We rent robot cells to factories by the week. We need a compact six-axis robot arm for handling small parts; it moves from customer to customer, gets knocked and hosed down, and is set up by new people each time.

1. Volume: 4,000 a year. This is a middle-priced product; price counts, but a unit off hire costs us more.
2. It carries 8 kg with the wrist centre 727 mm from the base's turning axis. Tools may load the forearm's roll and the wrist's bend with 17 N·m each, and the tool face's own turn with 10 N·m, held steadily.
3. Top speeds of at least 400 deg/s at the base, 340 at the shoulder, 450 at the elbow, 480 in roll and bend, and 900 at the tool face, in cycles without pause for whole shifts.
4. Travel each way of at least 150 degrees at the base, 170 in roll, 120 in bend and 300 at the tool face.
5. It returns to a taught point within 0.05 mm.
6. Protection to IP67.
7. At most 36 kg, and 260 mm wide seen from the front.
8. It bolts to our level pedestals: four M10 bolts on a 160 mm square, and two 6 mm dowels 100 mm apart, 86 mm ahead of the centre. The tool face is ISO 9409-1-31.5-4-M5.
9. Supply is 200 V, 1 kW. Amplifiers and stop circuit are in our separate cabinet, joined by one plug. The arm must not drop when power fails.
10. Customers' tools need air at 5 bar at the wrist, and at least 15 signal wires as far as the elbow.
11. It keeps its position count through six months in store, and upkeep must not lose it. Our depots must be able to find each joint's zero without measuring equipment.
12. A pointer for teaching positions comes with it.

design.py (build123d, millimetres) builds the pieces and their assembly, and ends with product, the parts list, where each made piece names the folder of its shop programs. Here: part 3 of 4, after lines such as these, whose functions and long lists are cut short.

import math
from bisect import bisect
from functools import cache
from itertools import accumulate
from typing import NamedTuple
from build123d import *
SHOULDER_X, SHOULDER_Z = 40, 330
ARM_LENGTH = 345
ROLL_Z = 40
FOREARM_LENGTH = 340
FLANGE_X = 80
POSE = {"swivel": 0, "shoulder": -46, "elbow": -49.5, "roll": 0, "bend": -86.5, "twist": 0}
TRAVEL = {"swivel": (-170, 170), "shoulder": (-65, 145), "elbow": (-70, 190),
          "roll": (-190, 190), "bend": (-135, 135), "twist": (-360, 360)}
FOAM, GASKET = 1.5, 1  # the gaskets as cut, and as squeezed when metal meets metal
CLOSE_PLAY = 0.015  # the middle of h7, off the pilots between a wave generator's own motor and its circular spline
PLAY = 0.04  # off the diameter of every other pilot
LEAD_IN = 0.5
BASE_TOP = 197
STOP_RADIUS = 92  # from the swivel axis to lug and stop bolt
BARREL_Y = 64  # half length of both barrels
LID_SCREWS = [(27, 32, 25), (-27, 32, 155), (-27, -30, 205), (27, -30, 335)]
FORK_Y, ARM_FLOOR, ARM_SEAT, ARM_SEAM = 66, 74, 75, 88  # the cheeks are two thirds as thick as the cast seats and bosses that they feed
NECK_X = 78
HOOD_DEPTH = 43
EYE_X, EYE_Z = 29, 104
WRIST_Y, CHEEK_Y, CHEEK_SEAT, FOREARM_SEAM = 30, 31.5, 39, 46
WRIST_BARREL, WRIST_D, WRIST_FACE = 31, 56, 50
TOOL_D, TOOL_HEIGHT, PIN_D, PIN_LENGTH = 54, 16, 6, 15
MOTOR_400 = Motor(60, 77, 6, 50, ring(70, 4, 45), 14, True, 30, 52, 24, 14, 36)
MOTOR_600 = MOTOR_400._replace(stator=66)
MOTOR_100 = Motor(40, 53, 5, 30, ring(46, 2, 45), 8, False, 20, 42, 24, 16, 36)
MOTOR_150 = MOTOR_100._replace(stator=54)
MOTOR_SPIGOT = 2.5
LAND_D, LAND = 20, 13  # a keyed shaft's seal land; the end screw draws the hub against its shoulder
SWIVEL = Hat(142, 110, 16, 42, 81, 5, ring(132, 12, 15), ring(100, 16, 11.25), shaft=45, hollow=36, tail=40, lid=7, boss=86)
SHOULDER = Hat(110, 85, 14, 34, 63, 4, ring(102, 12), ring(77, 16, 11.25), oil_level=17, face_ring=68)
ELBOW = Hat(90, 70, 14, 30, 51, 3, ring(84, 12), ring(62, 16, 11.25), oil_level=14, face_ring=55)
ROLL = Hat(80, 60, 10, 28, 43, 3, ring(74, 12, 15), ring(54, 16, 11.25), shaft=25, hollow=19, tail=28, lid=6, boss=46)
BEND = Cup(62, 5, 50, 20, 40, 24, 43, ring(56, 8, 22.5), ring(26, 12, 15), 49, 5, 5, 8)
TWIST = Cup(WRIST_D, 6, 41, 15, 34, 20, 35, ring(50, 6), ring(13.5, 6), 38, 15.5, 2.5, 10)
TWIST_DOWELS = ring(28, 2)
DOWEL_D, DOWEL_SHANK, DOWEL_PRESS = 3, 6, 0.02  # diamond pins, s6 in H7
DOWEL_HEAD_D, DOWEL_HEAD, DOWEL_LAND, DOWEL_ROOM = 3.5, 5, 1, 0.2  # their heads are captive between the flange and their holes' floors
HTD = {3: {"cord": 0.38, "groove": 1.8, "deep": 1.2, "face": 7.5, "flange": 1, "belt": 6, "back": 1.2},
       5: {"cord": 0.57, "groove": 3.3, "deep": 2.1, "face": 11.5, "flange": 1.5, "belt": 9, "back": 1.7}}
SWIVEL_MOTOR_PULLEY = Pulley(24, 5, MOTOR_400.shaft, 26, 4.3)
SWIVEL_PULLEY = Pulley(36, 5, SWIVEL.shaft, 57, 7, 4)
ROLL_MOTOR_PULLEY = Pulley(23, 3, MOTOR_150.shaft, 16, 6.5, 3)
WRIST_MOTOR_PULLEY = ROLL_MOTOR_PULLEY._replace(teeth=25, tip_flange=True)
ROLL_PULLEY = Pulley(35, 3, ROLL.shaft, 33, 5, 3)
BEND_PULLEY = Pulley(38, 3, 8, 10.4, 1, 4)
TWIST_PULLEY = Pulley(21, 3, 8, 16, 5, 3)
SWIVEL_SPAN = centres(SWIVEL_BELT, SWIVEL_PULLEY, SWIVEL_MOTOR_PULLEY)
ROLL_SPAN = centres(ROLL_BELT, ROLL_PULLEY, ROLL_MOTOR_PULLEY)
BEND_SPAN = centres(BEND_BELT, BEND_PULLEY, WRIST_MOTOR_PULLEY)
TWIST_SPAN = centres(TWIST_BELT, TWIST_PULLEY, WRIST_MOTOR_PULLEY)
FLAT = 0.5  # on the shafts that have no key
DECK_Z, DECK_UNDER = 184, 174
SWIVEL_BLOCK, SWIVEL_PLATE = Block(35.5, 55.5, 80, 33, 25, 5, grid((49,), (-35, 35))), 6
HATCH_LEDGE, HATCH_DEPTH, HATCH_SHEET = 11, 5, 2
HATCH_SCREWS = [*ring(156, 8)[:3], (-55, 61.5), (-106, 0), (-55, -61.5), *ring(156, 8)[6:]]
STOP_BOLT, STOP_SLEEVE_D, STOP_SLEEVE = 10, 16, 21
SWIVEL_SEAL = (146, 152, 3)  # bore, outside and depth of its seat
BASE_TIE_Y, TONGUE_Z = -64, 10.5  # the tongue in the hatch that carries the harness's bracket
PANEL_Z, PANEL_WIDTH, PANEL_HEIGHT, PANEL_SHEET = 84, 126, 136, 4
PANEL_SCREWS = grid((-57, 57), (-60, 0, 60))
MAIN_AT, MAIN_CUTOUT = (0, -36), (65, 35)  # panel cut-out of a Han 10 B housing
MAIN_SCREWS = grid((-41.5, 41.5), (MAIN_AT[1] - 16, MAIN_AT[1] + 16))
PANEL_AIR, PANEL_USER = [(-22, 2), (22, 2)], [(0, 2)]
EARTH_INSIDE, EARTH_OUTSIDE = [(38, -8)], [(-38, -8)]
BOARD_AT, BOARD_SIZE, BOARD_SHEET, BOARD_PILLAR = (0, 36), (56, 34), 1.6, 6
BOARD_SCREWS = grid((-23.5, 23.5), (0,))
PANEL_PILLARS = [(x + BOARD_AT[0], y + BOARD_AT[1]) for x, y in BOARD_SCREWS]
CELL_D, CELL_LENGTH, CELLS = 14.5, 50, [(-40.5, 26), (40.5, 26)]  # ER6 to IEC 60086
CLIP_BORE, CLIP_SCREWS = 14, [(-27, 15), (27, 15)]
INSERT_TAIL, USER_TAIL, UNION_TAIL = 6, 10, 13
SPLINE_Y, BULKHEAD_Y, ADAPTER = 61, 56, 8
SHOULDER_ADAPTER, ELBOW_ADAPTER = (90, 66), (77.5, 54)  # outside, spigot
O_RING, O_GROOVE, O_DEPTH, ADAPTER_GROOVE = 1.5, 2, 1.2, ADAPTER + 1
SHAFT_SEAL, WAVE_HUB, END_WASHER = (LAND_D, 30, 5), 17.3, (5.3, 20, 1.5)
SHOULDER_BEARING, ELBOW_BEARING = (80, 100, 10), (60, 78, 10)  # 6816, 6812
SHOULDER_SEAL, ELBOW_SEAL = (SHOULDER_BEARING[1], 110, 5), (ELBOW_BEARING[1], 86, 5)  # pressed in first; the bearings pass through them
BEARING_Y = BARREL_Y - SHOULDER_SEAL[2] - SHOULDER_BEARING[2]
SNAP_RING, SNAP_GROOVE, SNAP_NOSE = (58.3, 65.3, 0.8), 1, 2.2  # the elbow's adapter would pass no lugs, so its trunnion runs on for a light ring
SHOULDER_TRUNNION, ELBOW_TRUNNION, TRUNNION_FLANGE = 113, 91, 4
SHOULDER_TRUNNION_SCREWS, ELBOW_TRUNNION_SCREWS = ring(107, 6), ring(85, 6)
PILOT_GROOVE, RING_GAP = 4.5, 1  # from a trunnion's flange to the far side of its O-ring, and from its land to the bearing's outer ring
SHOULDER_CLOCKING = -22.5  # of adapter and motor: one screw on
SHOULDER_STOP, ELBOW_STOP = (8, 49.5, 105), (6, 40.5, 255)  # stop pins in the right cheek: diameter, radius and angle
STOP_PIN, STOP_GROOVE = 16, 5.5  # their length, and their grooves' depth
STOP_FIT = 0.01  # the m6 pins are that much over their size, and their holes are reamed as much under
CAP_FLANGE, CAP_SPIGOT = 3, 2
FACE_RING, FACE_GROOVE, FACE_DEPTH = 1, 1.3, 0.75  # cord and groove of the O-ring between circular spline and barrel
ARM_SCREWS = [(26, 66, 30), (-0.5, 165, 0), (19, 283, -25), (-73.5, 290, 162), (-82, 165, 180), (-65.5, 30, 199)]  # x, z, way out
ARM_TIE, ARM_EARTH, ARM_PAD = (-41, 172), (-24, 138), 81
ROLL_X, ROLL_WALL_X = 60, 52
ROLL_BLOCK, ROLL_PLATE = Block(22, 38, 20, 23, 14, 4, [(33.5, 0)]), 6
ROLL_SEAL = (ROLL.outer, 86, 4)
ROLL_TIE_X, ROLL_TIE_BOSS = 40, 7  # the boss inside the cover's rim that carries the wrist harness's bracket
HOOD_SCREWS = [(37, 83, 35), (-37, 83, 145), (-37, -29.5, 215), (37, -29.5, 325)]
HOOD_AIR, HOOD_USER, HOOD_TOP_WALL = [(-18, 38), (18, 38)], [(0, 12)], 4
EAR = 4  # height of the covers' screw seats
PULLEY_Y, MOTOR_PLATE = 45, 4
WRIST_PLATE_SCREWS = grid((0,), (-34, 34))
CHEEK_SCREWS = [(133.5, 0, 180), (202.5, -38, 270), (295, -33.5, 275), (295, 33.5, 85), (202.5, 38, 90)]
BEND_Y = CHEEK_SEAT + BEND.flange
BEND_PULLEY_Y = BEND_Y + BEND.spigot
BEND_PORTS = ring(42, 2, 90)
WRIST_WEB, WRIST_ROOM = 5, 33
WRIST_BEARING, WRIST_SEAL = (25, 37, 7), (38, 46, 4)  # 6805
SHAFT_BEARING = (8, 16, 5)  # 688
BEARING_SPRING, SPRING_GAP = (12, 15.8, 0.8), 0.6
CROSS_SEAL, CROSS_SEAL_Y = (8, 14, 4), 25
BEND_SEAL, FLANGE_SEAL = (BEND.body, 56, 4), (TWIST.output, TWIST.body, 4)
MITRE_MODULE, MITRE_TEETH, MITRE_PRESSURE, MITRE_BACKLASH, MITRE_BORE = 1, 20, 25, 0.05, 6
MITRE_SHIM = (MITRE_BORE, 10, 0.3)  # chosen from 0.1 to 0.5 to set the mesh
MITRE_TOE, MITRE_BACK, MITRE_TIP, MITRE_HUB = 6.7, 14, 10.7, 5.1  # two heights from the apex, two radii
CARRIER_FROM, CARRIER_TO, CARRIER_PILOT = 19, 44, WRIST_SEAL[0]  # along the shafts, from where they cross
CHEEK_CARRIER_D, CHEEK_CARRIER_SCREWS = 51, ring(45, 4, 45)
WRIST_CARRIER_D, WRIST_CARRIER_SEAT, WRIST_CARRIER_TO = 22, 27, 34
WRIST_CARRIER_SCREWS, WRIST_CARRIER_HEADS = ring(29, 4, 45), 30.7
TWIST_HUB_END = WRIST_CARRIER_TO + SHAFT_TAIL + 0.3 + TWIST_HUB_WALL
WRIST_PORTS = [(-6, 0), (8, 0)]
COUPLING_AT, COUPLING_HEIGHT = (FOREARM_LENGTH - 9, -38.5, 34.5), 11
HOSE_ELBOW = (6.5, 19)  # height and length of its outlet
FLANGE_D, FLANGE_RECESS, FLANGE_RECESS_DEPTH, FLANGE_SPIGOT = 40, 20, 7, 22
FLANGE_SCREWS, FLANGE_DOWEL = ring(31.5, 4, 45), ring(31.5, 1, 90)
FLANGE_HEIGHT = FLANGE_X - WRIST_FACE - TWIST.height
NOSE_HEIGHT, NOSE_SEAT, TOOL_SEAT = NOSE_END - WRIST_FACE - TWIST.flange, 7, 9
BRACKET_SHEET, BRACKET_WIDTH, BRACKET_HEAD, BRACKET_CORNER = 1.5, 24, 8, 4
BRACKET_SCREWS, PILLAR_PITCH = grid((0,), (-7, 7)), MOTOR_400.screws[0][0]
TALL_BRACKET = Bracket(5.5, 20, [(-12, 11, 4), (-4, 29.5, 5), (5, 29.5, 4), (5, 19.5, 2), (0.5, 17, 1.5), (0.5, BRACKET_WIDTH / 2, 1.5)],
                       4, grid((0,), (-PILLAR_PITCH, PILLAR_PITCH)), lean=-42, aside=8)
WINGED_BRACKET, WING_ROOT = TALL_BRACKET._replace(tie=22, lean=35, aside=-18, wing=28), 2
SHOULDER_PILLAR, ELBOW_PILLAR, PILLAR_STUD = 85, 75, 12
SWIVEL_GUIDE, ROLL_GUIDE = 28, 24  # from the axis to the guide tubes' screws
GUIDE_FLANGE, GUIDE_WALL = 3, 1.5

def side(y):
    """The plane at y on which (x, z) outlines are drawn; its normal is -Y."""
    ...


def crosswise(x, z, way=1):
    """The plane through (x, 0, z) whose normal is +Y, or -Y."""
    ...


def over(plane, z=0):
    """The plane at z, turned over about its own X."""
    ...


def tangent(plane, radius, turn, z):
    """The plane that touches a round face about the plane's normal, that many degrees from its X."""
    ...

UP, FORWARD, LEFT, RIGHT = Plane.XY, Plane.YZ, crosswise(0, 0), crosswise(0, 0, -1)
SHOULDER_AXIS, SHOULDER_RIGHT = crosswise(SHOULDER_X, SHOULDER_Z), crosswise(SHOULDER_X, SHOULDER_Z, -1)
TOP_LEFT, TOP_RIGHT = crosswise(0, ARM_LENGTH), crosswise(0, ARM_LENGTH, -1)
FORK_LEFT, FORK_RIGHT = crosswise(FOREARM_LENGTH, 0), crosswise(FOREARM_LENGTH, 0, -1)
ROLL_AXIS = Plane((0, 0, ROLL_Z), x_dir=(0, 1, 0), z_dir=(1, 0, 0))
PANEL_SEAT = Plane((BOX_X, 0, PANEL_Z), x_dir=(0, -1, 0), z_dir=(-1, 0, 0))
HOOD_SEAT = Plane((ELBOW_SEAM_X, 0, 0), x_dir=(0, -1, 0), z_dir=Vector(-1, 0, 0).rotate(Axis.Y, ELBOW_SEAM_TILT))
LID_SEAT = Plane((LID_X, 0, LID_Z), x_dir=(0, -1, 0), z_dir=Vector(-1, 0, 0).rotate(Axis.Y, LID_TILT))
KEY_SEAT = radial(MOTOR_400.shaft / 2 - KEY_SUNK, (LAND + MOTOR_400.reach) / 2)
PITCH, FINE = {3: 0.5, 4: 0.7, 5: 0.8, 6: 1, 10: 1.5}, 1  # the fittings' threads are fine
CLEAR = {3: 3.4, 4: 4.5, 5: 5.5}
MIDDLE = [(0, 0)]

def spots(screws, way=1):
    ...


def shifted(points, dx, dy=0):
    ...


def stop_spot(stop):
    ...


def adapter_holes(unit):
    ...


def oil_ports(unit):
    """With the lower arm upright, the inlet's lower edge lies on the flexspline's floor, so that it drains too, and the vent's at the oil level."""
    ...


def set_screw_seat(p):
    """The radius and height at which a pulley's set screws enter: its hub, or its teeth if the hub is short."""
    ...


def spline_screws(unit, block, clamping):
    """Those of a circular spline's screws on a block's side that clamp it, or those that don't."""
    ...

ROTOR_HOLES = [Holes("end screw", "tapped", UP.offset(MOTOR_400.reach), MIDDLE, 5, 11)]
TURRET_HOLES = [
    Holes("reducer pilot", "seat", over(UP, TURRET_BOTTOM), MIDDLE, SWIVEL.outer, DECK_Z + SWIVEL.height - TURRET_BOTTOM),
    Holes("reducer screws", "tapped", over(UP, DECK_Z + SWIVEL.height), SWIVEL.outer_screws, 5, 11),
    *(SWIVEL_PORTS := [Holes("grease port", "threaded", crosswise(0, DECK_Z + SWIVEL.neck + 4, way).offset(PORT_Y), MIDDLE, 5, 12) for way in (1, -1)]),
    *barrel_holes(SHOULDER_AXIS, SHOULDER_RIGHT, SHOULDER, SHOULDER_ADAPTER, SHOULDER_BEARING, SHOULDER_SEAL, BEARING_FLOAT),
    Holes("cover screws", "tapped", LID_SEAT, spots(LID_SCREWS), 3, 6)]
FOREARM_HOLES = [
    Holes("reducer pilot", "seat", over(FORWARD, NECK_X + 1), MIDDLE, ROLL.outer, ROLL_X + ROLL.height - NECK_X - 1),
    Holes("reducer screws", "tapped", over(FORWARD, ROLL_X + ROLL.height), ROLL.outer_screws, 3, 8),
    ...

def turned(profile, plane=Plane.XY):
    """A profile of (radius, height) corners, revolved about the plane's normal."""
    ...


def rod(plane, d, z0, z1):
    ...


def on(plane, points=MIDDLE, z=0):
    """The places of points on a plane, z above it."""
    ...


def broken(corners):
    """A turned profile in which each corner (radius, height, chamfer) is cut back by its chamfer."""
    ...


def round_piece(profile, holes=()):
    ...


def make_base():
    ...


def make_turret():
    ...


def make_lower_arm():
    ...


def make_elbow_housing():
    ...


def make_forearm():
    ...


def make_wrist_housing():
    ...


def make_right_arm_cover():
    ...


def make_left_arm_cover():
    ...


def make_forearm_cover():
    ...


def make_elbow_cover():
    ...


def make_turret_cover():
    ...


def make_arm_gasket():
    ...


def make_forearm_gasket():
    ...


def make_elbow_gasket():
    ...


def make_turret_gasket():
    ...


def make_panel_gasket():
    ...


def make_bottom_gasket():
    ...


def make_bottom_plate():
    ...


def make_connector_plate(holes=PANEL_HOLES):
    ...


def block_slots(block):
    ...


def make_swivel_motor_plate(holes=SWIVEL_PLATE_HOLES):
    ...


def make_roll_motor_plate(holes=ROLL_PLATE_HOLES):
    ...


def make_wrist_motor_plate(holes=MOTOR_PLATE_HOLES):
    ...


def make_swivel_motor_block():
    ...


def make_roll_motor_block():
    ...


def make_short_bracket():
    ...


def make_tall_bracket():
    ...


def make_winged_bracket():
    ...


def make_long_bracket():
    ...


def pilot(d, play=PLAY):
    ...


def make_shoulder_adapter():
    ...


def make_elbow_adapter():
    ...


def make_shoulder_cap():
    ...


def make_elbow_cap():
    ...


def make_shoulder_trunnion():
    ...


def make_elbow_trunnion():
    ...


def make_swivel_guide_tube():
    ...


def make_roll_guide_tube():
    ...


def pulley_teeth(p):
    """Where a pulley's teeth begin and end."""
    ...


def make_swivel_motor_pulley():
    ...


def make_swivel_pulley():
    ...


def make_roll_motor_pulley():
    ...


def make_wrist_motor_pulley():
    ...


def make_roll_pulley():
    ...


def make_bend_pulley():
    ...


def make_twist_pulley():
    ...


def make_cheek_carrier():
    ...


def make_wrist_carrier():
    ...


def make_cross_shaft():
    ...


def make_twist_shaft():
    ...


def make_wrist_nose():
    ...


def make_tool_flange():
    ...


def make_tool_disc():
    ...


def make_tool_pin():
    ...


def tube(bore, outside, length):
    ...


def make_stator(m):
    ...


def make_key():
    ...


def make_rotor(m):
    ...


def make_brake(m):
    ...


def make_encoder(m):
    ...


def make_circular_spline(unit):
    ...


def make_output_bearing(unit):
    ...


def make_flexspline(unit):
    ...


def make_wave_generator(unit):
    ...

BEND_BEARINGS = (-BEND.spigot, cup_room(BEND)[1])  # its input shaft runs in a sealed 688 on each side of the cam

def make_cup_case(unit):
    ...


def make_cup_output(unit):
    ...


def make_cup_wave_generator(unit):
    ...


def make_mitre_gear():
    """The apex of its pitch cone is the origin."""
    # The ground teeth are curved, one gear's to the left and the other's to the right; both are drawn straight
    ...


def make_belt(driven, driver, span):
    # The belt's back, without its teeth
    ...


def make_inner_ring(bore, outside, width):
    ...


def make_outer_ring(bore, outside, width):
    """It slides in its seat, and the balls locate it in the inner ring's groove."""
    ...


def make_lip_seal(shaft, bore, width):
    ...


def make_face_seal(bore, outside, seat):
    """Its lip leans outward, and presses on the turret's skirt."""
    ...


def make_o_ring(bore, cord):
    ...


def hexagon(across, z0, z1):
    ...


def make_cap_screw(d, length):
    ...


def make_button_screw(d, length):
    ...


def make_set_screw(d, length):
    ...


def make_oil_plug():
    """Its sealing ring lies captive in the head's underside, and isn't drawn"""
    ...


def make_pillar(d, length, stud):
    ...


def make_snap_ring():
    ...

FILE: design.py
def make_dowel(d, length):
    return round_piece(broken([(0, 0), (d / 2, 0, d / 10), (d / 2, length, d / 10), (0, length)]))


def make_drive_dowel():
    """A diamond pin whose head bears on z = 0. Its two lands drive along Y, and the relief between them frees it along X."""
    head, shank, flank = pilot(DOWEL_HEAD_D), (DOWEL_D + DOWEL_PRESS) / 2, math.tan(math.radians(30))
    ridge = DOWEL_LAND / 2 + flank * math.sqrt(head ** 2 - DOWEL_LAND ** 2 / 4)
    with BuildPart() as pin:
        add(turned(broken([(0, -DOWEL_HEAD), (head, -DOWEL_HEAD, LEAD_IN), (head, 0), (0, 0)])))
        with BuildSketch():
            Polygon((ridge, 0), (0, ridge / flank), (-ridge, 0), (0, -ridge / flank), align=None)
        extrude(amount=-DOWEL_HEAD, mode=Mode.INTERSECT)
        add(turned(broken([(0, 0), (shank, 0), (shank, DOWEL_SHANK, LEAD_IN), (0, DOWEL_SHANK)])))
    return pin.part


def make_eye_bolt():
    with BuildPart() as bolt:
        add(turned([(0, -9), (3, -9), (3, 0), (8, 0), (8, 2), (5, 5), (0, 5)]))
        with Locations(Location((0, 0, 16), (90, 0, 0))):
            Torus(11.5, 2.5)
    return bolt.part


def make_main_socket():
    """A Han 10 B bulkhead housing with its four locking pegs."""
    with BuildPart() as housing:
        with BuildSketch():
            RectangleRounded(93, 43, 5)
            with Locations(shifted(MAIN_SCREWS, 0, -MAIN_AT[1])):
                Circle(CLEAR[4] / 2, mode=Mode.SUBTRACT)
        extrude(amount=5)
        with BuildSketch():
            RectangleRounded(73, 43, 5)
        extrude(amount=28)
        add([rod(crosswise(x, 18), 6, -27, 27) for x in (-22, 22)])
        with BuildSketch():
            RectangleRounded(*MAIN_CUTOUT, 2)
        extrude(amount=28, mode=Mode.SUBTRACT)
    return housing.part


def make_main_insert():
    with BuildPart() as insert:
        with BuildSketch():
            RectangleRounded(*MAIN_CUTOUT, 2)
        extrude(amount=16)
        with BuildSketch():
            RectangleRounded(56, 30, 2)
        extrude(amount=-INSERT_TAIL)
        with BuildSketch(UP.offset(16)):
            with Locations((-11, 0)), GridLocations(5, 4.8, 6, 6):
                Circle(0.8)
            with Locations((15, 0)), GridLocations(2.6, 4, 6, 7):
                Circle(0.5)
            with Locations((28, 0)):
                Circle(1.5)
        extrude(amount=9)
    return insert.part


def make_user_socket():
    """An M12 flange socket."""
    with BuildPart() as socket:
        add([hexagon(17, 0, 3), rod(UP, 14, -USER_TAIL, 0)])
        add(turned([(4, -6), (5.5, -6), (5.5, 3), (4, 3)]), mode=Mode.SUBTRACT)
    return socket.part


def make_air_union():
    """M5 port outside, push-in for a 4 mm tube inside."""
    with BuildPart() as union:
        add([hexagon(12, 0, 3), rod(UP, 10, -5, 0), rod(UP, 8.5, -UNION_TAIL, -5)])
        add([rod(UP, 5, -3, 3), rod(UP, 2.5, -UNION_TAIL, -3)], mode=Mode.SUBTRACT)
    return union.part


def make_hose_elbow():
    outlet = crosswise(0, HOSE_ELBOW[0])
    with BuildPart() as elbow:
        add([rod(UP, 5, -4, 0), hexagon(10, 0, 12), rod(outlet, 9.5, 0, HOSE_ELBOW[1])])
        add([rod(UP, 2.5, -4, HOSE_ELBOW[0]), rod(outlet, 4, -2, HOSE_ELBOW[1])], mode=Mode.SUBTRACT)
    return elbow.part

def make_air_coupling():
    """Takes the hose from above; its self-sealing outlet for the tool faces right."""
    outlet = crosswise(0, 5, -1)
    with BuildPart() as coupling:
        add([rod(UP, 4, -4, 0), rod(UP, 9, 0, COUPLING_HEIGHT), rod(outlet, 5, 0, 8)])
        add([rod(UP, 4, 3, COUPLING_HEIGHT), rod(outlet, 2.5, 0, 8)], mode=Mode.SUBTRACT)
    return coupling.part


def make_battery_pack():
    return round_piece(broken([(0, -CELL_LENGTH / 2), (CELL_D / 2, -CELL_LENGTH / 2, 1), (CELL_D / 2, CELL_LENGTH / 2, 1), (0, CELL_LENGTH / 2)]))


def make_battery_clip():
    """A P-clip, about its screw; it closes tighter than the cell."""
    reach = CELLS[1][0] - CLIP_SCREWS[1][0]
    axis = crosswise(reach, CELL_D / 2 + 1)
    with BuildPart() as clip:
        add([Solid.make_box(reach + 3, 8, 2, Plane((-4, -4, 0))), rod(axis, CELL_D + 1.9, -4, 4)])
        add([rod(axis, CLIP_BORE, -4, 4), rod(UP, CLEAR[3], 0, 2)], mode=Mode.SUBTRACT)
    return clip.part


def make_battery_board():
    with BuildPart() as board:
        with BuildSketch():
            Rectangle(*BOARD_SIZE)
            with Locations(BOARD_SCREWS):
                Circle(1.6, mode=Mode.SUBTRACT)
        extrude(amount=BOARD_SHEET)
    return board.part


def thread(d, z0, z1, male=False, fine=False):
    return {"male": male, "d": d, "pitch": FINE if fine else PITCH[d], "from": [0, 0, z0], "to": [0, 0, z1]}


def threads(rows):
    return [{"male": False, "d": h.d, "pitch": h.pitch, "from": xyz(place), "to": xyz(place, 0, 0, -h.depth)}
            for h in rows if h.kind in ("tapped", "threaded") for place in on(h.plane, h.points)]


def xyz(place, x=0, y=0, z=0):
    return [round(v, 3) for v in (place * Pos(x, y, z)).position]


def heading(place, x=0, y=0, z=1):
    return [round(v, 6) for v in ((place * Pos(x, y, z)).position - place.position).normalized()]


def driver_offset(driven, driver):
    """How far a motor's pulley stands along its shaft beyond the driven one, so that the belt runs between their flanges."""
    return pulley_teeth(driven)[0] + HTD[driven.pitch]["belt"] + 1.5 - pulley_teeth(driver)[1]


def facing_offset(driven, driver):
    """The same between two pulleys whose open ends face each other, so that the belt slides onto both."""
    return pulley_teeth(driven)[0] + HTD[driven.pitch]["belt"] + 1.5 + pulley_teeth(driver)[0]


def set_screws(frame, p, length):
    """One on the shaft's flat, and one square to it."""
    return [frame * tangent(UP, p.bore / 2 - sunk + length, turn, set_screw_seat(p)[1]).location * make_set_screw(p.screw, length)
            for turn, sunk in ((0, FLAT), (90, PLAY / 2))]


def each(frame, piece, points, z=0, plane=UP):
    return [frame * place * piece for place in on(plane, points, z)]


def under(frame, piece, points, z=0):
    """Copies that hang from below."""
    return [frame * Pos(x, y, z) * Rot(180, 0, 0) * piece for x, y in points]


if __name__ == "__main__":
    base = Rot(0, 0, 180)
    turret = base * Rot(0, 0, POSE["swivel"])
    arm = turret * Pos(SHOULDER_X, 0, SHOULDER_Z) * Rot(0, POSE["shoulder"], 0)
    elbow = arm * Pos(0, 0, ARM_LENGTH) * Rot(0, -POSE["elbow"], 0)
    forearm = elbow * Pos(0, 0, ROLL_Z) * Rot(POSE["roll"], 0, 0)
    wrist = forearm * Pos(FOREARM_LENGTH, 0, 0) * Rot(0, -POSE["bend"], 0)
    flange = wrist * FORWARD.offset(FLANGE_X - FLANGE_HEIGHT).location * Rot(0, 0, POSE["twist"])
    tool = flange * Pos(0, 0, FLANGE_HEIGHT)

    # Where the drives sit
    swivel_unit, swivel_lid = base * Pos(0, 0, DECK_Z), turret * Pos(0, 0, DECK_Z + SWIVEL.height)
    swivel_blocks = [base * over(UP, DECK_UNDER).location * Rot(0, 0, turn) for turn in (90, -90)]
    swivel_plate = base * Pos(0, 0, DECK_UNDER - SWIVEL_BLOCK.height - SWIVEL_PLATE)
    swivel_motor = swivel_plate * Pos(-SWIVEL_SPAN, 0, 0) * Rot(0, 0, 180)
    swivel_driver = swivel_motor * Pos(0, 0, LAND)
    swivel_pulley = swivel_driver * Pos(-SWIVEL_SPAN, 0, facing_offset(SWIVEL_PULLEY, SWIVEL_MOTOR_PULLEY)) * Rot(0, 180, 0)
    shoulder_unit, shoulder_ring = turret * SHOULDER_RIGHT.offset(SPLINE_Y).location, arm * RIGHT.offset(SPLINE_Y).location
    elbow_unit, elbow_ring = elbow * RIGHT.offset(SPLINE_Y).location, arm * TOP_RIGHT.offset(SPLINE_Y).location
    shoulder_spline = shoulder_unit * Rot(0, 0, SHOULDER_CLOCKING)
    shoulder_adapter, elbow_adapter = (unit * Pos(0, 0, BULKHEAD_Y - ADAPTER - SPLINE_Y) for unit in (shoulder_spline, elbow_unit))
    shoulder_motor, elbow_motor = shoulder_adapter * Rot(0, 0, 90), elbow_adapter * Rot(0, 0, 90)
    shoulder_left, elbow_left = arm * LEFT.location, arm * TOP_LEFT.location
    roll_unit, roll_ring = elbow * ROLL_AXIS.offset(ROLL_X).location, forearm * FORWARD.offset(ROLL_X).location
    roll_lid = roll_ring * Pos(0, 0, ROLL.height)
    roll_blocks = [elbow * over(ROLL_AXIS, ROLL_WALL_X).location * Rot(0, 0, turn) for turn in (0, 180)]
    roll_motor = elbow * ROLL_AXIS.location * Pos(0, ROLL_SPAN, ROLL_WALL_X - ROLL_BLOCK.height - ROLL_PLATE) * Rot(0, 0, 90)
    roll_driver = roll_motor * Pos(0, 0, ROLL_PLATE + 1)
    roll_pulley = roll_driver * Pos(-ROLL_SPAN, 0, facing_offset(ROLL_PULLEY, ROLL_MOTOR_PULLEY)) * Rot(0, 180, 0)
    fork_left, fork_right = forearm * FORK_LEFT.location, forearm * FORK_RIGHT.location
    bend_unit, bend_output = fork_right * Pos(0, 0, -BEND_Y), wrist * RIGHT.offset(-BEND_Y).location
    bend_motor, twist_motor = fork_left * Pos(-BEND_SPAN, 0, CHEEK_SEAT), fork_right * Pos(-TWIST_SPAN, 0, CHEEK_SEAT)
    bend_driver = fork_left * Pos(-BEND_SPAN, 0, BEND_PULLEY_Y + driver_offset(BEND_PULLEY, WRIST_MOTOR_PULLEY))
    twist_driver = fork_right * Pos(-TWIST_SPAN, 0, PULLEY_Y + driver_offset(TWIST_PULLEY, WRIST_MOTOR_PULLEY))
    twist_shaft, cross_shaft = wrist * FORWARD.location, wrist * RIGHT.location * Rot(0, 0, 180 / MITRE_TEETH)
    bend_pulley, twist_pulley = fork_left * Pos(0, 0, BEND_PULLEY_Y), cross_shaft * Pos(0, 0, PULLEY_Y)
    twist_unit = twist_shaft * Pos(0, 0, WRIST_FACE)
    large_motors, small_motors = [swivel_motor, elbow_motor], [roll_motor, bend_motor, twist_motor]
    drivers, shafts = [roll_driver, bend_driver, twist_driver], [twist_shaft, cross_shaft]
    shaft_bearings = [shaft * Pos(0, 0, z) for shaft, to in zip(shafts, (WRIST_CARRIER_TO, CARRIER_TO)) for z in (CARRIER_FROM, to - SHAFT_BEARING[2])]
    keyed_motors = [shoulder_motor, elbow_motor, swivel_motor]
    pilots = [(shoulder_left, ARM_SEAT), (elbow_left, ARM_SEAT), (fork_right, CHEEK_SEAT)]
    pilot_grooves = [place * Pos(0, 0, seat - PILOT_GROOVE + O_GROOVE / 2) for place, seat in pilots]

    # Covers, connectors and cable brackets
    panel, hood = base * PANEL_SEAT.location, elbow * HOOD_SEAT.offset(GASKET).location
    lid = turret * LID_SEAT.offset(GASKET).location
    main_socket = panel * Pos(*MAIN_AT, PANEL_SHEET)
    board = panel * Pos(*BOARD_AT, -BOARD_PILLAR) * Rot(0, 180, 0)
    cells = [panel * Pos(x, y, -CELL_D / 2 - 1) * Rot(90, 0, 0) for x, y in CELLS]
    user_sockets = [panel * Pos(*PANEL_USER[0], PANEL_SHEET), hood * Pos(*HOOD_USER[0], HOOD_DEPTH)]
    unions = [panel * Pos(x, y, PANEL_SHEET) for x, y in PANEL_AIR] + [hood * Pos(x, y, HOOD_DEPTH) for x, y in HOOD_AIR]
    hose_elbow, coupling = unions[3] * Pos(0, 0, 3), forearm * Pos(*COUPLING_AT)
    cheeks = [forearm * plane.offset(FOREARM_SEAM).location for plane in (LEFT, RIGHT)]
    base_bracket = base * Pos(0, BASE_TIE_Y, TONGUE_Z - BRACKET_SHEET) * Rot(0, 0, 90)
    shoulder_bracket, elbow_bracket = (place * over(UP, -MOTOR_400.flange - pillar).location * Pos(0, PILLAR_PITCH, 0) * Rot(0, 0, -90)
                                       for place, pillar in ((shoulder_motor, SHOULDER_PILLAR), (elbow_motor, ELBOW_PILLAR)))
    arm_bracket, arm_earth = (arm * crosswise(*at).offset(ARM_PAD).location for at in (ARM_TIE, ARM_EARTH))
    turret_bracket, forearm_bracket = swivel_lid * Pos(-SWIVEL_GUIDE, 0, GUIDE_FLANGE), roll_lid * Pos(-ROLL_GUIDE, 0, GUIDE_FLANGE)
    roll_bracket = hood * Pos(ROLL_TIE_X, 0, -GASKET) * Rot(0, 0, 180)

    screw, grub = make_cap_screw, make_set_screw
    stator_400, rotor_400, brake_400, encoder_400 = (make(MOTOR_400) for make in (make_stator, make_rotor, make_brake, make_encoder))
    stator_100, rotor_100, brake_100, encoder_100 = (make(MOTOR_100) for make in (make_stator, make_rotor, make_brake, make_encoder))
    motor_pulley, wrist_plate, mitre_gear = make_wrist_motor_pulley(), make_wrist_motor_plate(), make_mitre_gear()
    arm_gasket, forearm_gasket, forearm_cover = make_arm_gasket(), make_forearm_gasket(), make_forearm_cover()
    short_bracket, long_bracket = make_short_bracket(), make_long_bracket()
    swivel_block, roll_block = make_swivel_motor_block(), make_roll_motor_block()

    assembly = Compound(children=[
        base * make_base(),  # Base-1
        turret * make_turret(),  # Turret-1
        arm * make_lower_arm(),  # Lower arm-1
        elbow * make_elbow_housing(),  # Elbow housing-1
        forearm * make_forearm(),  # Forearm-1
        wrist * make_wrist_housing(),  # Wrist housing-1

        *[place * stator_400 for place in large_motors],  # Stator 400 W
        *[place * rotor_400 for place in large_motors],  # Rotor 400 W
        *[place * brake_400 for place in large_motors],  # Brake 400 W
        *[place * encoder_400 for place in large_motors],  # Encoder 400 W
        shoulder_motor * make_stator(MOTOR_600),  # Stator 600 W-1
        shoulder_motor * make_rotor(MOTOR_600),  # Rotor 600 W-1
        shoulder_motor * make_brake(MOTOR_600),  # Brake 600 W-1
        shoulder_motor * make_encoder(MOTOR_600),  # Encoder 600 W-1
        roll_motor * make_stator(MOTOR_150),  # Stator 150 W-1
        roll_motor * make_rotor(MOTOR_150),  # Rotor 150 W-1
        roll_motor * make_brake(MOTOR_150),  # Brake 150 W-1
        roll_motor * make_encoder(MOTOR_150),  # Encoder 150 W-1
        *[place * stator_100 for place in (bend_motor, twist_motor)],  # Stator 100 W
        *[place * rotor_100 for place in (bend_motor, twist_motor)],  # Rotor 100 W
        *[place * brake_100 for place in (bend_motor, twist_motor)],  # Brake 100 W
        *[place * encoder_100 for place in (bend_motor, twist_motor)],  # Encoder 100 W
        *under(swivel_motor, screw(4, 12), MOTOR_400.screws, -MOTOR_400.flange),  # Swivel motor screw
        *[s for place in (shoulder_motor, elbow_motor) for s in under(place, screw(4, 12), MOTOR_400.screws[:2], -MOTOR_400.flange)],  # Arm motor screw
        *under(roll_motor, screw(4, 12), MOTOR_150.screws, -MOTOR_150.flange),  # Roll motor screw
        *[s for place in (bend_motor, twist_motor) for s in under(place, screw(4, 10), MOTOR_100.screws, -MOTOR_100.flange)],  # Wrist motor screw
        *[place * KEY_SEAT.location * make_key() for place in keyed_motors],  # Shaft key
        *[place * Pos(0, 0, LAND + WAVE_HUB) * tube(*END_WASHER) for place in keyed_motors],  # Shaft end washer
        *[place * Pos(0, 0, LAND + WAVE_HUB + END_WASHER[2]) * screw(5, 10) for place in keyed_motors],  # Shaft end screw

        swivel_unit * make_circular_spline(SWIVEL),  # Swivel circular spline-1
        swivel_lid * Pos(0, 0, -SWIVEL.height) * make_output_bearing(SWIVEL),  # Swivel output bearing-1
        swivel_lid * Pos(0, 0, -SWIVEL.height) * make_flexspline(SWIVEL),  # Swivel flexspline-1
        swivel_unit * make_wave_generator(SWIVEL),  # Swivel wave generator-1
        *[s for place in swivel_blocks for s in each(place, screw(5, 20), spline_screws(SWIVEL, SWIVEL_BLOCK, False))],  # Swivel spline screw
        base * Pos(0, 0, BASE_TOP - SWIVEL_SEAL[2]) * make_face_seal(*SWIVEL_SEAL),  # Swivel seal-1
        *under(turret, screw(5, 35), SWIVEL.outer_screws, DECK_Z + SWIVEL.neck),  # Swivel ring screw
        swivel_lid * make_swivel_guide_tube(),  # Swivel guide tube-1
        swivel_pulley * make_swivel_pulley(),  # Swivel pulley-1
        swivel_driver * make_swivel_motor_pulley(),  # Swivel motor pulley-1
        *set_screws(swivel_pulley, SWIVEL_PULLEY, 6),  # Swivel set screw
        swivel_pulley * make_belt(SWIVEL_PULLEY, SWIVEL_MOTOR_PULLEY, SWIVEL_SPAN),  # Swivel belt-1
        *[place * swivel_block for place in swivel_blocks],  # Swivel motor block
        *[s for place in swivel_blocks for s in each(place, screw(5, 45), spline_screws(SWIVEL, SWIVEL_BLOCK, True), SWIVEL_BLOCK.seat)],  # Swivel block screw
        swivel_plate * make_swivel_motor_plate(),  # Swivel motor plate-1
        *under(swivel_plate, screw(5, 16), block_slots(SWIVEL_BLOCK)),  # Swivel plate screw
        *[turret * port.plane.offset(-0.3).location * grub(5, 5) for port in SWIVEL_PORTS],  # Swivel grease plug
        base * Pos(-STOP_RADIUS, 0, BASE_TOP) * tube(STOP_BOLT + 0.2, STOP_SLEEVE_D, STOP_SLEEVE),  # Stop sleeve-1
        base * Pos(-STOP_RADIUS, 0, BASE_TOP + STOP_SLEEVE) * screw(STOP_BOLT, 45),  # Stop bolt-1

        shoulder_unit * make_circular_spline(SHOULDER),  # Shoulder circular spline-1
        shoulder_unit * Pos(0, 0, FACE_DEPTH / 2) * make_o_ring(SHOULDER.face_ring, FACE_RING),  # Shoulder spline O-ring-1
        shoulder_ring * make_output_bearing(SHOULDER),  # Shoulder output bearing-1
        shoulder_ring * make_flexspline(SHOULDER),  # Shoulder flexspline-1
        shoulder_spline * Rot(0, 0, 90) * make_wave_generator(SHOULDER),  # Shoulder wave generator-1
        shoulder_adapter * make_shoulder_adapter(),  # Shoulder adapter-1
        shoulder_adapter * Pos(0, 0, ADAPTER_GROOVE + O_GROOVE / 2) * make_o_ring(SHOULDER_ADAPTER[1] - 2 * O_RING, O_RING),  # Shoulder adapter O-ring-1
        *under(shoulder_adapter, screw(4, 16), SHOULDER.inner_screws, adapter_holes(SHOULDER)[0].depth),  # Shoulder spline screw
        shoulder_ring * Pos(0, 0, SHOULDER.height - O_DEPTH / 2) * make_o_ring(SHOULDER.inner + 6, O_RING),  # Shoulder O-ring-1
        shoulder_ring * Pos(0, 0, SHOULDER.height) * make_shoulder_cap(),  # Shoulder cap-1
        *each(shoulder_ring, screw(4, 30), SHOULDER.outer_screws, SHOULDER.height + CAP_FLANGE),  # Shoulder ring screw
        *each(shoulder_ring, make_oil_plug(), oil_ports(SHOULDER), SHOULDER.height + CAP_FLANGE),  # Shoulder oil plug
        shoulder_left * Pos(0, 0, ARM_SEAT) * make_shoulder_trunnion(),  # Shoulder trunnion-1
        shoulder_left * Pos(0, 0, BEARING_Y) * make_inner_ring(*SHOULDER_BEARING),  # Shoulder bearing inner-1
        shoulder_left * Pos(0, 0, BEARING_Y) * make_outer_ring(*SHOULDER_BEARING),  # Shoulder bearing outer-1
        shoulder_left * over(UP, BARREL_Y).location * make_lip_seal(*SHOULDER_SEAL),  # Shoulder seal-1
        pilot_grooves[0] * make_o_ring(SHOULDER_BEARING[1] - 2 * O_RING, O_RING),  # Shoulder trunnion O-ring-1
        *each(shoulder_ring, make_dowel(SHOULDER_STOP[0] + STOP_FIT, STOP_PIN), stop_spot(SHOULDER_STOP), SHOULDER.neck - STOP_PIN),  # Shoulder stop pin
        *each(shoulder_left, screw(3, 10), SHOULDER_TRUNNION_SCREWS, ARM_SEAT + TRUNNION_FLANGE),  # Shoulder trunnion screw

        elbow_unit * make_circular_spline(ELBOW),  # Elbow circular spline-1
        elbow_unit * Pos(0, 0, FACE_DEPTH / 2) * make_o_ring(ELBOW.face_ring, FACE_RING),  # Elbow spline O-ring-1
        elbow_ring * make_output_bearing(ELBOW),  # Elbow output bearing-1
        elbow_ring * make_flexspline(ELBOW),  # Elbow flexspline-1
        elbow_unit * Rot(0, 0, 90) * make_wave_generator(ELBOW),  # Elbow wave generator-1
        elbow_adapter * make_elbow_adapter(),  # Elbow adapter-1
        elbow_adapter * Pos(0, 0, ADAPTER_GROOVE + O_GROOVE / 2) * make_o_ring(ELBOW_ADAPTER[1] - 2 * O_RING, O_RING),  # Elbow adapter O-ring-1
        *under(elbow_adapter, screw(3, 16), ELBOW.inner_screws, adapter_holes(ELBOW)[0].depth),  # Elbow spline screw
        elbow_ring * Pos(0, 0, ELBOW.height - O_DEPTH / 2) * make_o_ring(ELBOW.inner + 6, O_RING),  # Elbow O-ring-1
        elbow_ring * Pos(0, 0, ELBOW.height) * make_elbow_cap(),  # Elbow cap-1
        *each(elbow_ring, screw(3, 25), ELBOW.outer_screws, ELBOW.height + CAP_FLANGE),  # Elbow ring screw
        *each(elbow_ring, make_oil_plug(), oil_ports(ELBOW), ELBOW.height + CAP_FLANGE),  # Elbow oil plug
        elbow_left * Pos(0, 0, ARM_SEAT) * make_elbow_trunnion(),  # Elbow trunnion-1
        elbow_left * Pos(0, 0, BEARING_Y) * make_inner_ring(*ELBOW_BEARING),  # Elbow bearing inner-1
        elbow_left * Pos(0, 0, BEARING_Y) * make_outer_ring(*ELBOW_BEARING),  # Elbow bearing outer-1
        elbow_left * Pos(0, 0, BEARING_Y - SNAP_GROOVE) * make_snap_ring(),  # Elbow snap ring-1
        elbow_left * over(UP, BARREL_Y).location * make_lip_seal(*ELBOW_SEAL),  # Elbow seal-1
        pilot_grooves[1] * make_o_ring(ELBOW_BEARING[1] - 2 * O_RING, O_RING),  # Elbow trunnion O-ring-1
        *each(elbow_ring, make_dowel(ELBOW_STOP[0] + STOP_FIT, STOP_PIN), stop_spot(ELBOW_STOP), ELBOW.neck - STOP_PIN),  # Elbow stop pin
        *each(elbow_left, screw(3, 10), ELBOW_TRUNNION_SCREWS, ARM_SEAT + TRUNNION_FLANGE),  # Elbow trunnion screw
        *[place * Pos(0, 0, ADAPTER + 4.5) * Rot(180, 0, 0) * make_lip_seal(*SHAFT_SEAL) for place in (shoulder_adapter, elbow_adapter)],  # Motor shaft seal

        roll_unit * make_circular_spline(ROLL),  # Roll circular spline-1
        roll_ring * make_output_bearing(ROLL),  # Roll output bearing-1
        roll_ring * make_flexspline(ROLL),  # Roll flexspline-1
        roll_unit * Rot(0, 0, -90) * make_wave_generator(ROLL),  # Roll wave generator-1
        *[s for place in roll_blocks for s in each(place, screw(3, 16), spline_screws(ROLL, ROLL_BLOCK, False))],  # Roll spline screw
        elbow * over(ROLL_AXIS, NECK_X).location * make_lip_seal(*ROLL_SEAL),  # Roll seal-1
        *under(roll_ring, screw(3, 25), ROLL.outer_screws, ROLL.neck),  # Roll ring screw
        roll_lid * make_roll_guide_tube(),  # Roll guide tube-1
        roll_pulley * make_roll_pulley(),  # Roll pulley-1
        roll_driver * make_roll_motor_pulley(),  # Roll motor pulley-1
        roll_pulley * make_belt(ROLL_PULLEY, ROLL_MOTOR_PULLEY, ROLL_SPAN),  # Roll belt-1
        *[place * roll_block for place in roll_blocks],  # Roll motor block
        *[s for place in roll_blocks for s in each(place, screw(3, 30), spline_screws(ROLL, ROLL_BLOCK, True), ROLL_BLOCK.seat)],  # Roll block screw
        roll_motor * make_roll_motor_plate(),  # Roll motor plate-1
        *[s for place in roll_blocks for s in each(place, screw(4, 16), ROLL_BLOCK.taps, ROLL_BLOCK.height + ROLL_PLATE)],  # Roll plate screw
        *[forearm * port.plane.offset(-0.3).location * grub(4, 4) for port in ROLL_PORTS],  # Roll grease plug

        bend_unit * make_cup_case(BEND),  # Bend circular spline-1
        bend_output * make_cup_output(BEND),  # Bend flexspline-1
        bend_unit * make_cup_wave_generator(BEND),  # Bend wave generator-1
        *[bend_unit * Pos(0, 0, z) * make_inner_ring(*SHAFT_BEARING) for z in BEND_BEARINGS],  # Bend input bearing inner
        *[bend_unit * Pos(0, 0, z) * make_outer_ring(*SHAFT_BEARING) for z in BEND_BEARINGS],  # Bend input bearing outer
        fork_left * over(UP, WRIST_Y).location * make_lip_seal(*BEND_SEAL),  # Bend seal-1
        *under(bend_unit, screw(3, 12), BEND.outer_screws),  # Bend case screw
        *each(bend_output, screw(3, 10), BEND.inner_screws, BEND.height + WRIST_WEB),  # Bend output screw
        *under(bend_unit, grub(3, 3), BEND_PORTS, -BEND.spigot),  # Bend grease plug
        bend_pulley * make_bend_pulley(),  # Bend pulley-1
        bend_pulley * make_belt(BEND_PULLEY, WRIST_MOTOR_PULLEY, BEND_SPAN),  # Bend belt-1
        twist_pulley * make_twist_pulley(),  # Twist pulley-1
        fork_right * Pos(0, 0, PULLEY_Y) * make_belt(TWIST_PULLEY, WRIST_MOTOR_PULLEY, TWIST_SPAN),  # Twist belt-1
        *[place * motor_pulley for place in (bend_driver, twist_driver)],  # Wrist motor pulley
        *[s for place in drivers for s in set_screws(place, WRIST_MOTOR_PULLEY, 4)],  # Motor set screw
        *set_screws(roll_pulley, ROLL_PULLEY, 4),  # Pulley set screw
        *set_screws(twist_pulley, TWIST_PULLEY, 4),  # Pulley set screw
        *set_screws(bend_pulley, BEND_PULLEY, 10),  # Bend set screw
        *[place * wrist_plate for place in (bend_motor, twist_motor)],  # Wrist motor plate
        *[s for place in (bend_motor, twist_motor) for s in each(place, screw(4, 10), WRIST_PLATE_SCREWS, MOTOR_PLATE)],  # Wrist plate screw

        fork_right * make_cheek_carrier(),  # Cheek carrier-1
        *each(fork_right, screw(3, 12), CHEEK_CARRIER_SCREWS, CARRIER_TO),  # Carrier screw
        fork_right * Pos(0, 0, CARRIER_FROM) * make_inner_ring(*WRIST_BEARING),  # Wrist bearing inner-1
        fork_right * Pos(0, 0, CARRIER_FROM) * make_outer_ring(*WRIST_BEARING),  # Wrist bearing outer-1
        fork_right * over(UP, WRIST_Y).location * make_lip_seal(*WRIST_SEAL),  # Wrist seal-1
        pilot_grooves[2] * make_o_ring(CARRIER_PILOT - 2 * O_RING, O_RING),  # Carrier O-ring-1
        fork_right * Pos(0, 0, CROSS_SEAL_Y) * make_lip_seal(*CROSS_SEAL),  # Cross shaft seal-1
        twist_shaft * make_wrist_carrier(),  # Wrist carrier-1
        *each(twist_shaft, screw(3, 10), WRIST_CARRIER_SCREWS, WRIST_CARRIER_HEADS),  # Wrist carrier screw
        *[place * Pos(0, 0, -(SPRING_GAP + BEARING_SPRING[2]) / 2) * tube(*BEARING_SPRING) for place in shaft_bearings[1::2]],  # Bearing spring
        *[place * make_inner_ring(*SHAFT_BEARING) for place in shaft_bearings],  # Shaft bearing inner
        *[place * make_outer_ring(*SHAFT_BEARING) for place in shaft_bearings],  # Shaft bearing outer
        twist_shaft * make_twist_shaft(),  # Twist shaft-1
        cross_shaft * make_cross_shaft(),  # Cross shaft-1
        *[place * mitre_gear for place in shafts],  # Mitre gear
        *[place * Pos(0, 0, CARRIER_FROM - MITRE_SHIM[2]) * tube(*MITRE_SHIM) for place in shafts],  # Gear shim
        *[place * Pos(0, 0, MITRE_TOE - 0.5) * tube(3.2, 7, 0.5) for place in shafts],  # Gear washer
        *[s for place in shafts for s in under(place, screw(3, 6), MIDDLE, MITRE_TOE - 0.5)],  # Gear screw
        twist_unit * make_cup_case(TWIST),  # Twist circular spline-1
        flange * Pos(0, 0, -TWIST.height) * make_cup_output(TWIST),  # Twist flexspline-1
        twist_unit * make_cup_wave_generator(TWIST),  # Twist wave generator-1
        twist_shaft * Pos(0, 0, TWIST_HUB_END) * screw(3, 8),  # Twist end screw-1
        twist_unit * Pos(0, 0, TWIST.flange) * make_wrist_nose(),  # Wrist nose-1
        *each(twist_unit, screw(3, 20), TWIST.outer_screws, TWIST.flange + NOSE_SEAT),  # Nose screw
        twist_unit * Pos(0, 0, TWIST.shoulder) * make_lip_seal(*FLANGE_SEAL),  # Flange seal-1
        *each(wrist, grub(5, 5), WRIST_PORTS, -0.3, over(FORWARD, -WRIST_BARREL)),  # Twist grease plug
        flange * make_tool_flange(),  # Tool flange-1
        *each(tool, screw(3, 10), TWIST.inner_screws, -FLANGE_RECESS_DEPTH),  # Flange screw
        *each(flange, make_drive_dowel(), TWIST_DOWELS),  # Drive dowel
        *each(tool, make_dowel(5, 12), FLANGE_DOWEL, -6),  # Tool dowel
        tool * make_tool_disc(),  # Tool disc-1
        *each(tool, screw(5, 16), FLANGE_SCREWS, TOOL_SEAT),  # Tool screw
        tool * Pos(0, 0, TOOL_HEIGHT) * make_tool_pin(),  # Tool pin-1

        *[place * short_bracket for place in (roll_bracket, arm_bracket)],  # Short bracket
        shoulder_bracket * make_winged_bracket(),  # Winged bracket-1
        elbow_bracket * make_tall_bracket(),  # Tall bracket-1
        *[place * long_bracket for place in (turret_bracket, forearm_bracket, base_bracket)],  # Long bracket
        *each(shoulder_bracket, make_pillar(4, SHOULDER_PILLAR, PILLAR_STUD), WINGED_BRACKET.screws, -SHOULDER_PILLAR),  # Shoulder pillar
        *each(elbow_bracket, make_pillar(4, ELBOW_PILLAR, PILLAR_STUD), TALL_BRACKET.screws, -ELBOW_PILLAR),  # Elbow pillar
        *[s for place in (shoulder_bracket, elbow_bracket) for s in each(place, screw(4, 8), TALL_BRACKET.screws, BRACKET_SHEET)],  # Pillar screw
        *under(base_bracket, screw(3, 8), BRACKET_SCREWS),  # Tongue screw
        *[s for place in (roll_bracket, arm_bracket) for s in each(place, screw(3, 6), BRACKET_SCREWS, BRACKET_SHEET)],  # Bracket screw
        *[s for place in (turret_bracket, forearm_bracket) for s in each(place, screw(3, 10), BRACKET_SCREWS, BRACKET_SHEET)],  # Guide bracket screw
        swivel_lid * Pos(SWIVEL_GUIDE, 0, GUIDE_FLANGE) * screw(3, 8),  # Guide screw-1
        roll_lid * Pos(ROLL_GUIDE, 0, GUIDE_FLANGE) * screw(3, 8),  # Guide screw-2

        panel * Pos(0, 0, -GASKET) * make_panel_gasket(),  # Panel gasket-1
        panel * make_connector_plate(),  # Connector plate-1
        *each(panel, screw(4, 10), PANEL_SCREWS, PANEL_SHEET),  # Panel screw
        main_socket * make_main_socket(),  # Main socket-1
        main_socket * make_main_insert(),  # Main insert-1
        *each(panel, screw(4, 10), MAIN_SCREWS, PANEL_SHEET + 5),  # Socket screw
        *under(panel, screw(4, 5), EARTH_INSIDE),  # Earth screw
        *each(panel, screw(4, 5), EARTH_OUTSIDE, PANEL_SHEET),  # Earth screw
        arm_earth * screw(4, 6),  # Arm earth screw-1
        *[place * make_user_socket() for place in user_sockets],  # User socket

        *[place * make_air_union() for place in unions],  # Air union
        *under(panel, make_pillar(3, BOARD_PILLAR, PANEL_SHEET), PANEL_PILLARS),  # Board pillar
        board * make_battery_board(),  # Battery board-1
        *each(board, screw(3, 6), BOARD_SCREWS, BOARD_SHEET),  # Board screw
        *[place * make_battery_pack() for place in cells],  # Battery pack
        *[panel * Pos(x, y, 0) * Rot(180, 0, 180 * (x < 0)) * make_battery_clip() for x, y in CLIP_SCREWS],  # Battery clip
        *under(panel, screw(3, 6), CLIP_SCREWS, -2),  # Clip screw
        base * Pos(0, 0, HATCH_DEPTH + GASKET - FOAM) * make_bottom_gasket(),  # Bottom gasket-1
        base * Pos(0, 0, HATCH_DEPTH - HATCH_SHEET) * make_bottom_plate(),  # Bottom plate-1
        *under(base, make_button_screw(4, 8), HATCH_SCREWS, HATCH_DEPTH - HATCH_SHEET),  # Bottom screw

        lid * Pos(0, 0, -GASKET) * make_turret_gasket(),  # Turret gasket-1
        lid * make_turret_cover(),  # Turret cover-1
        *each(lid, screw(3, 10), spots(LID_SCREWS), EAR),  # Turret cover screw
        *[arm * side(y).location * arm_gasket for y in (ARM_SEAM + FOAM, -ARM_SEAM)],  # Arm gasket
        arm * LEFT.offset(ARM_SEAM + GASKET).location * make_left_arm_cover(),  # Left arm cover-1
        arm * RIGHT.offset(ARM_SEAM + GASKET).location * make_right_arm_cover(),  # Right arm cover-1
        *each(arm, screw(4, 12), spots(ARM_SCREWS, -1), ARM_SEAM + GASKET + EAR, LEFT),  # Arm cover screw
        *each(arm, screw(4, 12), spots(ARM_SCREWS), ARM_SEAM + GASKET + EAR, RIGHT),  # Arm cover screw
        *[place * forearm_gasket for place in cheeks],  # Forearm gasket
        *[place * Pos(0, 0, GASKET) * forearm_cover for place in cheeks],  # Forearm cover
        *[s for place in cheeks for s in each(place, screw(3, 10), spots(CHEEK_SCREWS), GASKET + EAR)],  # Forearm cover screw
        hood * Pos(0, 0, -GASKET) * make_elbow_gasket(),  # Elbow gasket-1
        hood * make_elbow_cover(),  # Elbow cover-1
        *each(hood, screw(4, 12), spots(HOOD_SCREWS), EAR),  # Elbow cover screw
        elbow * Pos(EYE_X, 0, EYE_Z) * make_eye_bolt(),  # Eye bolt-1
        hose_elbow * make_hose_elbow(),  # Hose elbow-1
        unions[2] * Pos(0, 0, 3) * grub(5, 5),  # Air plug-1
        coupling * make_air_coupling(),  # Air coupling-1
    ])

    def n(name, first=1, last=None):
        """The names of copies first to last; with one number, of that many."""
        return [f"{name}-{k}" for k in (range(first, last + 1) if last else range(1, first + 1))]

    def motor(watts, k=1):
        """Stator, brake, encoder and, last, the rotor."""
        return [f"{part} {watts} W-{k}" for part in ("Stator", "Brake", "Encoder", "Rotor")]

    def reducer(joint):
        hat = ["output bearing"] * (joint not in ("Bend", "Twist"))
        return [f"{joint} {part}-1" for part in ("circular spline", "flexspline", "wave generator", *hat)]

    def rings(name, k=1):
        return [f"{name} bearing inner-{k}", f"{name} bearing outer-{k}"]

    def made(material, finish, *names):
        return {name: {"folder": name.lower().replace(" ", "_"), "material": material, "finish": finish} for name in names}

    def bought(what, material, finish, grams, tapped=()):
        return {"bought": what, "material": material, "finish": finish, "grams": grams, **({"threads": list(tapped)} if tapped else {})}

    def bought_motor(watts, m, grams):
        what = f"AC servo motor {watts} W 200 V, 7000 rpm at most, with 24 V brake and absolute encoder"
        return {f"Stator {watts} W": bought(what, "steel", "black paint", grams[0]),
                f"Rotor {watts} W": bought(what, "steel", "steel", grams[1], threads(ROTOR_HOLES if m.keyed else [])),
                f"Brake {watts} W": bought(what, "steel", "dark grey paint", grams[2]),
                f"Encoder {watts} W": bought(what, "aluminium", "aluminium", grams[3])}

    REDUCER = "strain wave reducer {}, high-torque series, with sealed crossed roller bearing"

    def bought_reducer(joint, what, grams, spline=(), flexspline=()):
        finishes, tapped = ("steel", "blackened steel", "brass", "steel"), (spline, flexspline, (), ())
        return {name[:-2]: bought(REDUCER.format(what), "steel", finish, mass, threads(holes))
                for name, finish, mass, holes in zip(reducer(joint), finishes, grams, tapped)}

    def bought_seal(sizes, grams, compound="NBR"):
        return bought("radial shaft seal {} x {} x {} {}, double lip".format(*sizes, compound), f"rubber {compound}", "black rubber", grams)

    def adapter_tolerances(outside, spigot):
        """An adapter centres its motor in the reducer: H7 on h7 at both pilots."""
        lands = [[pilot(spigot, CLOSE_PLAY), 0, z] for z in (ADAPTER_GROOVE + O_GROOVE + LEAD_IN, ADAPTER_GROOVE - LEAD_IN)]
        return {"general": "ISO 2768-mK", "datums": [[outside / 2 - 2, 0, ADAPTER], lands[0]],
                "features": [*[{"at": land, "size": [-CLOSE_PLAY, CLOSE_PLAY]} for land in lands],
                             {"at": [MOTOR_400.pilot / 2, 0, MOTOR_SPIGOT / 2], "size": "H7", "position": 0.02}]}

    def put(names, frame=None, travel=30, way=(0, 0, 1)):
        names = [names] if isinstance(names, str) else names
        return {"put": names, **({"from": heading(frame, *way), "travel": travel} if frame else {})}

    def group(name, *steps):
        return {"group": name, "steps": list(steps)}

    def hinge(name, on_body, moves, frame, axis=(0, 0, 1)):
        travel = {"range": [end - POSE[name] for end in TRAVEL[name]]} if name in TRAVEL else {}
        return {"name": name, "type": "hinge", "on": on_body, "moves": moves, "at": xyz(frame), "axis": heading(frame, *axis), **travel}

    DOWN, OUT = (0, 0, -1), (1, 0, 0)

    def arm_joint_steps(joint, k, unit, engine, holder, *retainer):
        """Shoulder or elbow: the reducer goes in from the right; adapter, motor and trunnion from the left."""
        return [put(f"{joint} stop pin-1", unit),
                group(f"{joint} unit", put(reducer(joint)), put(f"{joint} spline O-ring-1", unit, way=DOWN)), put(f"@{joint} unit", unit, 60),
                group(f"{joint} adapter", put(f"{joint} adapter-1"), put(f"Motor shaft seal-{k}", unit), put(f"{joint} adapter O-ring-1", unit)),
                put(f"@{joint} adapter", unit, 170, DOWN), put(n(f"{joint} spline screw", 16), unit, 180, DOWN),
                group(f"{joint} motor", put(engine), put(f"Shaft key-{k}", keyed_motors[k - 1], way=OUT)),
                put(f"@{joint} motor", unit, 190, DOWN), put(n("Arm motor screw", 2 * k - 1, 2 * k) + n(f"{joint} pillar", 2), unit, 170, DOWN),
                put(f"Shaft end washer-{k}", unit), put(f"Shaft end screw-{k}", unit, 40), put(f"{joint} O-ring-1", unit),
                put(f"{joint} cap-1", unit), put(n(f"{joint} ring screw", 12), unit, 40), put(n(f"{joint} oil plug", 2), unit),
                holder, put(n("Pillar screw", 2 * k - 1, 2 * k), unit, 70, DOWN),
                group(f"{joint} trunnion", put(f"{joint} trunnion-1"), put(f"{joint} trunnion O-ring-1", unit), put(rings(joint), unit), *retainer),
                put(f"@{joint} trunnion", unit, 60, DOWN), put(n(f"{joint} trunnion screw", 6), unit, 40, DOWN)]

    def mitre_steps(k, name, shaft):
        """Each bearing is pressed on by its inner ring, and slides into the carrier."""
        return [put(f"Bearing spring-{k}", shaft), put(f"@{name}", shaft, 50), put(rings("Shaft", 2 * k - 1), shaft, way=DOWN),
                *[put(f"{piece}-{k}", shaft, way=DOWN) for piece in ("Gear shim", "Mitre gear", "Gear washer", "Gear screw")]]

    def set_screw_steps(name, k, place):
        return [put(f"{name}-{2 * k - 1}", place, 40, OUT), put(f"{name}-{2 * k}", place, 40, (0, 1, 0))]

    def small_motor_steps(k, joint, j, engine):
        place = small_motors[k - 1]
        return [put(f"{joint} motor plate-{j}"), put(engine, place, way=DOWN), put(n(f"{joint} motor screw", 2 * j - 1, 2 * j), place, 110, DOWN),
                put(f"{joint} motor pulley-{j}", place), *set_screw_steps("Motor set screw", k, drivers[k - 1])]

    def guide_steps(joint, k, lid):
        return [put(reducer(joint)), put(f"{joint} guide tube-1", lid, 100), put(f"Guide screw-{k}", lid),
                put(f"Long bracket-{k}", lid), put(n("Guide bracket screw", 2 * k - 1, 2 * k), lid), put(f"{joint} pulley-1", lid, 40, DOWN)]

    # Each belt is tensioned by drawing its motor plate out with a spring balance. Those of swivel and roll go in with their motors.
    # The harness "Arm" is threaded first, and plugged into the connector plate just before that is set down.
    order = [
        put("Base-1"), put("Swivel seal-1", base),
        group("swivel unit", *guide_steps("Swivel", 1, swivel_lid), *set_screw_steps("Swivel set screw", 1, swivel_pulley)),
        group("turret", put("Turret-1"), put("Shoulder seal-1", shoulder_left), put("@swivel unit", base, 70, DOWN), put(n("Swivel ring screw", 12), base, 50, DOWN),
              put("Swivel grease plug-1", turret, way=(0, 1, 0)), put("Swivel grease plug-2", turret, way=(0, -1, 0))),
        put("@turret", base, 70), put(n("Swivel spline screw", 8), base, 210, DOWN),
        put(n("Swivel motor block", 2), base, 200, DOWN), put(n("Swivel block screw", 8), base, 210, DOWN),
        group("swivel motor", put("Swivel motor plate-1"), put(motor(400), base, 40, DOWN), put(n("Swivel motor screw", 4), base, 110, DOWN),
              put("Shaft key-3", swivel_motor, way=OUT),
              *[put(name, base) for name in ("Swivel motor pulley-1", "Shaft end washer-3", "Shaft end screw-3", "Swivel belt-1")]),
        put("@swivel motor", base, 180, DOWN), put(n("Swivel plate screw", 4), base, 160, DOWN),
        put("Long bracket-3", base, 70, DOWN), put(n("Tongue screw", 2), base, way=DOWN),
        put("Stop sleeve-1", base, way=(-1, 0, 0)), put("Stop bolt-1", base, 40),

        put("Lower arm-1", arm, 150), put("Short bracket-2", arm_bracket), put(n("Bracket screw", 3, 4), arm_bracket),
        *arm_joint_steps("Shoulder", 1, shoulder_unit, motor(600), put("Winged bracket-1", shoulder_bracket, 70)),

        group("roll unit", *guide_steps("Roll", 2, roll_lid), *set_screw_steps("Pulley set screw", 1, roll_pulley)),
        group("twist spindle", put("Twist shaft-1"), put(rings("Shaft", 2), twist_shaft, 50, DOWN)),
        group("cross spindle", put("Cross shaft-1"), put(rings("Shaft", 4), cross_shaft, 50, DOWN)),
        group("twist shaft", put("Wrist carrier-1"), *mitre_steps(1, "twist spindle", twist_shaft)),
        group("cross shaft", put("Cheek carrier-1"), put(["Carrier O-ring-1", "Cross shaft seal-1"], fork_right, way=DOWN),
              put(rings("Wrist"), fork_right, way=DOWN), *mitre_steps(2, "cross spindle", cross_shaft),
              put("Twist pulley-1", cross_shaft), *set_screw_steps("Pulley set screw", 2, cross_shaft)),
        group("bend motor", *small_motor_steps(2, "Wrist", 1, motor(100, 1))),
        group("twist motor", *small_motor_steps(3, "Wrist", 2, motor(100, 2))),
        group("wrist housing", put("Wrist housing-1"), put("Bend seal-1", fork_left), put("Wrist seal-1", fork_right)),
        # The flange takes its three dowels on an anvil, so that no press force goes through the twist reducer. Each diamond pin goes in up to
        # its head, with the lands square to the radius: the spigot centres the flange, and the pins only drive it.
        group("flange", put("Tool flange-1"), put(n("Drive dowel", 2), tool, way=DOWN), put("Tool dowel-1", tool)),
        group("forearm", put("Forearm-1"), put("@wrist housing", forearm, 80, OUT),
              put(reducer("Bend") + rings("Bend input", 1) + rings("Bend input", 2), fork_left, 40),
              put("Bend pulley-1", fork_left), *set_screw_steps("Bend set screw", 1, fork_left),
              put(n("Bend case screw", 8), fork_left), put(n("Bend grease plug", 2), fork_left), put(n("Bend output screw", 12), fork_right, 80),
              put("@twist shaft", twist_shaft, 60), put(n("Wrist carrier screw", 4), twist_shaft, 40),
              put("@cross shaft", fork_right, 60), put(n("Carrier screw", 4), fork_right),
              put(reducer("Twist"), tool), put("Twist end screw-1", tool, 40), put("Wrist nose-1", tool), put(n("Nose screw", 6), tool, 40), put("Flange seal-1", tool),
              put("@flange", tool), put(n("Flange screw", 6), tool), put(n("Twist grease plug", 2), tool, way=DOWN),
              put("@bend motor", fork_left, 100), put("@twist motor", fork_right, 100),
              {"put": ["Bend belt-1", "Twist belt-1"], "in_place": "wound"},
              put(n("Wrist plate screw", 2), fork_left), put(n("Wrist plate screw", 3, 4), fork_right),
              put("@roll unit", roll_unit, 50, DOWN), put(n("Roll ring screw", 12), roll_unit, 40, DOWN),
              put("Roll grease plug-1", fork_left), put("Roll grease plug-2", fork_right)),
        group("roll motor", *small_motor_steps(1, "Roll", 1, motor(150)), put("Roll belt-1", roll_motor)),
        group("upper arm", put("Elbow housing-1"), put("Elbow seal-1", elbow_left), put("Roll seal-1", roll_unit), put("@forearm", roll_unit, 60),
              put(n("Roll spline screw", 12), roll_unit, 150, DOWN), put(n("Roll motor block", 2), roll_unit, 140, DOWN),
              put(n("Roll block screw", 4), roll_unit, 150, DOWN), put("@roll motor", roll_unit, 130, DOWN), put(n("Roll plate screw", 2), roll_unit, 120, DOWN),
              put("Short bracket-1", roll_bracket), put(n("Bracket screw", 2), roll_bracket), put("Eye bolt-1", elbow)),
        put("@upper arm", elbow, 150),
        *arm_joint_steps("Elbow", 2, elbow_unit, motor(400, 2), {"put": ["Tall bracket-1"], "path": [
            [length * v for v in heading(elbow_bracket, *way)] for length, way in ((10, (0, 0, 1)), (12, OUT), (60, (0, 0, 1)))]},
            put("Elbow snap ring-1", elbow_unit)),

        group("battery 1", put("Battery clip-1"), put("Battery pack-1", cells[0], 40)),
        group("battery 2", put("Battery clip-2"), put("Battery pack-2", cells[1], 40)),
        group("panel", put("Connector plate-1"), put(["Main socket-1", "Main insert-1"], panel), put(n("Socket screw", 4), panel),
              put(["User socket-1", *n("Air union", 2), "Earth screw-2"], panel), put([*n("Board pillar", 2), "Earth screw-1"], board),
              put("@battery 1", board), put("@battery 2", board), put(n("Clip screw", 2), board), put("Battery board-1", board), put(n("Board screw", 2), board)),
